**Cable gland thread reducer, M50 to M32**

**Who needs it and why**
- Electricians often find an M50 entry in a junction box, motor terminal box or cabinet when the cable needs only an M32 gland.
- They need a screw-in reducer that fits the entry and takes the gland. The gland grips and seals the cable.

**Must fit**
- M50 x 1.5 tapped entries, and plain holes of 50.2 to 50.5 mm in walls 1 to 3 mm thick, with a standard locknut 7 mm thick behind.
- M32 x 1.5 glands, with at least 10 mm of thread for them and a flat landing out to 41 mm diameter.
- Threads to EN 60423, right-handed.
- The 55 mm open spanner that installers carry.

**Targets**
- Stands out from the wall by 6 mm at most.
- Reaches in by 15 mm at most, from the wall's outer face.
- Covers the edge of a plain hole by at least 1.5 mm all round, even off-centre.
- Mass up to 30 g; it ships in accessory kits.
- Takes 10 N m of tightening and 100 N of cable pull.
- Works from -40 to +100 °C, on walls exposed to rain.
- IP54 with the gland fitted and no extra washers.
- Needs no earth connection.
- Light grey, to match common enclosures.
- Room for a size marking that can be read after fitting.
- Suitable for testing to IEC 62444.

**Business**
- 100,000 a year.
- Works cost up to €0.60 each, with tooling spread over five years.

**Maker**
- A mid-size electrical fittings firm with turning, milling, stamping, plastics moulding and a toolroom. Outside suppliers offer die casting, forging, rubber parts, printing and plating.

## Design

**What the reducer has to carry**

The reducer carries no current. Its loads are mechanical:

- **Tightening, 10 N m.** At a low friction of 0.1, each newton of clamp force takes about 5.7 N mm of torque (0.2 for the pitch, 2.8 at the thread, 2.7 at the seat), so the clamp force is 10,000 / 5.7 = about 1,750 N.
- **Cable pull, 100 N outward.** It enters at the M32 thread and leaves at the M50 thread.
- **Water.** It can pass between wall and reducer, or between reducer and gland. Each place needs a flat ring face.

**Fitting one thread inside the other**

1. **The M32 thread sits inside the M50 spigot.** A gland thread wholly outside the wall would stand out at least 10 mm, against 6 allowed. Placed behind the male thread, it would reach at least 20 mm in: 3 mm of wall, 7 mm of locknut and 10 mm of gland thread. The limit is 15. Nested, the part has a 5 mm flange outside and a 12.5 mm spigot inside.

2. **The ring between the threads is hollow.** Left solid to the spigot's end, it would be about 8 mm thick. That is slow to cool, likely to sink, and about 9 g heavier, which gives 32 g against the 30 g limit. So a 3 mm skirt carries the male thread and a separate 3 mm boss carries the female one, both measured at the pitch diameters. The skirt is 43 mm inside and the boss 37 mm outside.

3. **The hollow opens into the enclosure.** Opened outward, it would cut into the gland's landing and collect rain. Opened inward, it leaves the top face whole and makes no leak path. A 3 mm deck closes it under the gland seat.

**Material and process, settled by earthing and cost**

4. **Flame-retardant glass-filled nylon, PA6-GF30.** Brass would need bonding to earth in a plastic box and would weigh about 140 g in this shape. Polypropylene is cheap, but creeps under clamp load at 100 °C. Nylon with 30% glass stays stiffer when hot, insulates, and takes its light grey colour in the resin, so it needs no paint. A fault in the box could set a plain grade alight, so this one is flame retardant and has to pass a glow-wire test. It is a halogen-free grade of about 1.4 g/cm³, without red phosphorus, which would spoil the light grey. It costs more than plain nylon, and the strength and ageing tests have to be done on it.

5. **Injection moulding with both threads finished in the tool.** Cutting threads afterwards would add handling: ten seconds a piece is about 280 hours a year. That does not suit a €0.60 part. One cavity at 0.44 minutes a shot needs about 730 hours a year, so a larger tool is not justified.

**Threads, spigot and boss**

6. **The spigot is 12.5 mm long with a 1 mm end chamfer.** This leaves 11.5 mm of full thread. The thickest wall and the locknut use 10 mm. The chamfer brings the tip down to 48 mm, which enters the 48.38 mm minor diameter of a tapped entry and centres the part.

7. **The male thread runs right up to the wall seat.** A relief groove there would let the spigot drop sideways in thin sheet.

8. **The boss gives a 12 mm bore depth.** The thread starts 0.5 mm below the top, behind a 0.2 mm chamfer, so there is no feather edge at the mouth. That leaves 11.5 mm of thread. The boss stops 5.5 mm above the spigot's end, and the bore is open, so longer gland threads pass through.

9. **Six ribs join boss and skirt.** They support the boss when a cable pushes the gland sideways. The straight pull does not need them: on the deck alone, 100 N across the 2.7 mm slot, spread round 117 mm, bends it to about 1.5 MPa. The ribs are 1.6 mm thick at the root, about half the deck, to limit sink in the seat above. Each points to a hexagon corner.

**A flange for spanner and seals**

10. **A hexagon, 54.8 mm across flats.** It gives a new spanner position every 60°, where two flats would need 180°. The 0.2 mm under the spanner size covers moulding tolerance. The corners are trimmed to a 60 mm circle, which removes thick plastic and leaves flats 24.4 mm wide. At 10 N m the spanner presses with about 410 N near the end of each of two flats (10 N m / 24.4 mm).

11. **The wall seat is kept wide.** Its outer edge has only a 0.15 mm radius; the top edge has 0.3 mm. Centred on a 50.5 mm hole, the seat overlaps by 27.25 − 25.25 = 2.0 mm at the flats.

12. **The marking panel is recessed 0.3 mm into the flange's outer face.** On a hexagon flat it could stop facing away from the reader. It measures 20 x 4 mm and lies 1.3 mm outside the gland's landing. The toolroom engraves the sizes in the mould, so that the letters stand 0.2 mm up from the panel and stay below the face. The model has the panel but not the letters.

**How the mould shapes the part**

- Two jaws form the male thread and hexagon. They part through two opposite corners, so their seam crosses no spanner flat.
- The mould's end plate forms the flange's outer face round the gland seat, with its edge radius and the marking panel. Jaws would drag the letters sideways; the part leaves the plate endways, and the panel's sides slope 25°. The plate meets the jaws along the top of the flats, where flash must be kept down for the spanner.
- An unscrewing core forms the female thread. Pulling it straight off would stretch the crests from 30.38 to 32 mm, over 5%, which is too much for this stiff resin.
- A ring core forms the hollow and ribs. They have 0.75° draft, a 0.9 mm radius at the roof and 0.7 mm blends at the ribs.
- Three 1.8 mm pin gates enter the spigot's end, a ring 2.5 mm wide. Their scars stay off seats and threads.
- A 41 mm sleeve pushes the part off by its gland seat. Its rim mark lies at the edge of the landing.
- Parts are conditioned for moisture, then checked with ring and plug gauges.

**Bought parts**

None go into the product. Gland, locknut and optional sealing washers are sold separately.

**Fitting on site**

1. Check that the cable is not earthed through its gland; if it is, this reducer must not be used. Deburr the entry. Add a sealing washer if a higher rating is wanted.
2. Screw the reducer in, or pass it through a plain hole and add the locknut.
3. Tighten until the flange seats. The thread's lead angle is only 0.56°, so friction holds it.
4. Screw in the gland until its shoulder seats.
5. Feed the cable and tighten the gland's cap nut.

**Check against the brief**

| Target | Verdict |
|---|---|
| M50 and M32 threads to EN 60423 | Met in nominal size; gauge after shrinkage |
| Wall to 3 mm plus 7 mm locknut | Met: 11.5 mm full thread for 10 mm; the 50 mm spigot also passes the smallest plain hole, 50.2 mm |
| Gland thread, 10 mm | Met: 11.5 mm |
| Flat landing to 41 mm | Met in shape; check first samples for sink |
| 55 mm spanner | Met: 54.8 mm |
| Stands out 6 mm at most | Met: 5 mm |
| Reaches in 15 mm at most | Met: 12.5 mm |
| Hole overlap 1.5 mm | Met at nominal sizes: about 1.7 mm in 1 mm sheet, with 0.3 mm sideways float; not shown at the limits of flats and thread, whose tolerances could use up the 0.2 mm to spare; work out limits that keep 1.5 mm before release, then gauge both |
| Mass 30 g | Met: 23 g, from 16.8 cm³ at about 1.4 g/cm³; even a grade of 1.7 g/cm³ would stay under 29 g |
| 10 N m | To be tested; 1,750 N over about 390 mm² of skirt gives 4.5 MPa |
| 100 N pull | To be tested; about 1.5 MPa in the deck |
| -40 to +100 °C, rain | To be tested: the grade suits this range, but clamp force after heat and ageing outdoors are not yet proven |
| IP54, IEC 62444 | To be tested, along with the glow-wire test |
| No earth connection | Met: insulating throughout |
| Light grey | Met, in the resin |
| Room for marking, read after fitting | Met: 20 x 4 mm on the flange's outer face, outside the gland's landing |
| 100,000 a year | Met: about 730 machine hours |
| €0.60 | Not costed; one piece, one cavity and no machining serve it, but the flame-retardant grade adds to it; resin, machine time and the tool's share over 500,000 pieces must be added up before release |

Weak spots still open:

- The 5 mm flange rim is thicker than the 3 mm walls and is packed through them, so it may sink at the seats. A sink calculation must show them flat enough to seal before the tool is cut, or the rim must be thinned.
- Three gates leave three weld lines in the skirt. Hoop stress there is estimated at 5 MPa under full torque, still to be tested.
- The jaw seam crosses the wall seat at two corners, so flash there must be kept down.
- In 0.8 mm sheet, thinner than the brief asks, the spigot can float about 0.5 mm and the overlap falls to 1.5 mm.
- Both threads are right-handed, so the hexagon must be held when the gland is removed.
- The part cannot bond a cable's screen or armour, which could then become live. The fitting instructions rule it out for cables that are earthed through their gland, and a label, not in the model yet, must do the same. The buyer has still to be asked whether this limit on use is acceptable.

design.py (build123d, millimetres) builds the pieces and their assembly, and ends with product, the parts list, where each made piece names the folder of its shop programs. Its other words: order: each copy with the way it comes from, and how far; stands: false if it is held, hung or bolted down; mounted: what a wall, door or bench holds; part_of: the larger machine; yearly: how many are made in a year; spec: the ratings, loads, sizes and flows of such a product; tools: tool points with their payload; tolerances: datums, sizes and fits that matter, by piece.

FILE: design.py
"""Cable gland reducer M50 x 1.5 to M32 x 1.5: one moulding of glass-filled polyamide."""
from math import radians, tan

from build123d import *


# Threads to EN 60423, right-handed, with round roots; drawn plain at the major diameter
PITCH = 1.5
MALE_D = 50  # M50 x 1.5, goes into the enclosure's entry, or through a 50.5 hole into a locknut
FEMALE_D = 32  # M32 x 1.5, takes the cable gland
FEMALE_DEPTH = 12
THREAD_CLEAR = 0.5  # plain lead above the first female turn
MOUTH_CHAMFER = 0.2

# Flange
ACROSS_FLATS = 54.8  # for a 55 spanner to ISO 691, less the moulding's tolerance
OVER_CORNERS = 60
FLANGE_T = 5  # from the wall seat to the gland seat
EDGE_R = 0.3
UNDER_EDGE_R = 0.15  # small, to keep the wall seat wide
SEAT_D = 41  # flush gland seat; a seam of the mould runs round it
PANEL_W = 20
PANEL_H = 4
PANEL_DEPTH = 0.3
PANEL_DRAFT = 25  # degrees

# Spigot
SPIGOT_L = 12.5
TIP_CHAMFER = 1
HOLLOW_D = 43  # a wall of 3 at the M50 pitch diameter

# Coring between the spigot and the boss of the female thread
BOSS_D = 37  # a wall of 3 at the M32 pitch diameter
DECK_T = 3  # wall under the gland seat
ROOF_R = 0.9
RIB_COUNT = 6  # one toward each corner
RIB_T = 1.6  # at the root
RIB_H = 8
RIB_R = 0.7
DRAFT = 0.75  # degrees

HEIGHT = SPIGOT_L + FLANGE_T
BOSS_Z = HEIGHT - FEMALE_DEPTH
ROOF_Z = HEIGHT - DECK_T

THREADS = [
    # The male thread runs right into the wall seat, so that it centres in thin sheet
    {"male": True, "d": MALE_D, "pitch": PITCH, "from": [0, 0, SPIGOT_L], "to": [0, 0, 0]},
    {"male": False, "d": FEMALE_D, "pitch": PITCH, "from": [0, 0, HEIGHT - THREAD_CLEAR], "to": [0, 0, BOSS_Z]},
]


def make_reducer():
    """Origin: the middle of the spigot's free end."""
    slope = tan(radians(DRAFT))
    with BuildPart() as reducer:
        # Hexagon with its corners trimmed to a circle
        with BuildSketch(Plane.XY.offset(SPIGOT_L)):
            RegularPolygon(ACROSS_FLATS / 2, 6, major_radius=False)
            Circle(OVER_CORNERS / 2, mode=Mode.INTERSECT)
        extrude(amount=FLANGE_T)
        fillet(reducer.edges().group_by(Axis.Z)[-1], EDGE_R)
        fillet(reducer.edges().group_by(Axis.Z)[0], UNDER_EDGE_R)

        # Spigot with its lead-in
        with BuildSketch():
            Circle(MALE_D / 2)
        extrude(amount=SPIGOT_L)
        chamfer(reducer.edges().group_by(Axis.Z)[0], TIP_CHAMFER)

        # Hollow of the spigot, which runs up round the boss
        with BuildSketch(Plane.XZ) as hollow:
            Polygon(
                (0, 0),
                (HOLLOW_D / 2, 0),
                (HOLLOW_D / 2 - slope * ROOF_Z, ROOF_Z),
                (BOSS_D / 2 + slope * (ROOF_Z - BOSS_Z), ROOF_Z),
                (BOSS_D / 2, BOSS_Z),
                (0, BOSS_Z),
                align=None,
            )
            fillet(hollow.vertices().group_by(Axis.Y)[-1], ROOF_R)
        revolve(axis=Axis.Z, mode=Mode.SUBTRACT)

        # Ribs that tie the boss to the spigot, blended into both
        with BuildPart(mode=Mode.PRIVATE) as rib:
            with BuildSketch(Plane.YZ.offset(BOSS_D / 2 - RIB_R)):
                with Locations((0, ROOF_Z - RIB_H / 2)):
                    Trapezoid(RIB_T, RIB_H, 90 - DRAFT, rotation=180)
            extrude(amount=(HOLLOW_D - BOSS_D) / 2 + RIB_R)
        with PolarLocations(0, RIB_COUNT):
            add(rib.part)
        fillet(reducer.edges(Select.NEW), RIB_R)

        # Bore for the gland
        with Locations((0, 0, HEIGHT)):
            CounterSinkHole(FEMALE_D / 2, FEMALE_D / 2 + MOUTH_CHAMFER, counter_sink_angle=90)

        # Marking panel in the outer face, midway between the gland seat and the front flat's edge radius
        with BuildSketch(Plane.XY.offset(HEIGHT)):
            with Locations((0, -(SEAT_D / 2 + ACROSS_FLATS / 2 - EDGE_R) / 2)):
                Rectangle(PANEL_W, PANEL_H)
        extrude(amount=-PANEL_DEPTH, taper=PANEL_DRAFT, mode=Mode.SUBTRACT)
    return reducer.part


if __name__ == "__main__":
    reducer = make_reducer()
    assembly = Compound(children=[
        Location((0, 0, 0)) * reducer,  # Reducer-1
    ])

product = {
    "name": "Cable gland reducer M50 x 1.5 to M32 x 1.5",
    "yearly": 100000,
    "part_of": "electrical enclosure",
    "pieces": {
        # The polyamide is a flame-retardant, halogen-free grade
        "Reducer": {"folder": "reducer", "material": "PA6-GF30", "finish": "#cbced0 plastic", "threads": THREADS},
    },
    "order": [{"put": ["Reducer-1"]}],
    "stands": False,
    "mounted": ["Reducer-1"],  # screwed into the enclosure's wall
    "tolerances": {"Reducer": {"datums": [[ACROSS_FLATS / 2, 0, SPIGOT_L]]}},  # datum A: the wall seat
    "spec": {
        "size": [OVER_CORNERS, ACROSS_FLATS, HEIGHT],
        "grams": 23,
        "mates": [
            ["Reducer-1", "gland M50", [0, 0, SPIGOT_L], [0, 0, -1]],
            ["Reducer-1", "M32x1.5", [0, 0, HEIGHT], [0, 0, 1]],
        ],
        # It unscrews along this way with a spanner, after cable and gland are out
        "swap": {"pull": [0, 0, 1], "grip": "Reducer-1", "release": "unscrew", "live": False, "tools": True},
        "watts_lost": 0,  # it carries no current and has no voltage rating of its own
        "ip": 54,
        "celsius": [-40, 100],
        "loads": [
            # The cable's pull acts all round the M32 thread, not at one point
            {"on": "Reducer-1", "newtons": 100, "way": [0, 0, 1], "at": [FEMALE_D / 2, 0, SPIGOT_L]},
        ],
    },
}
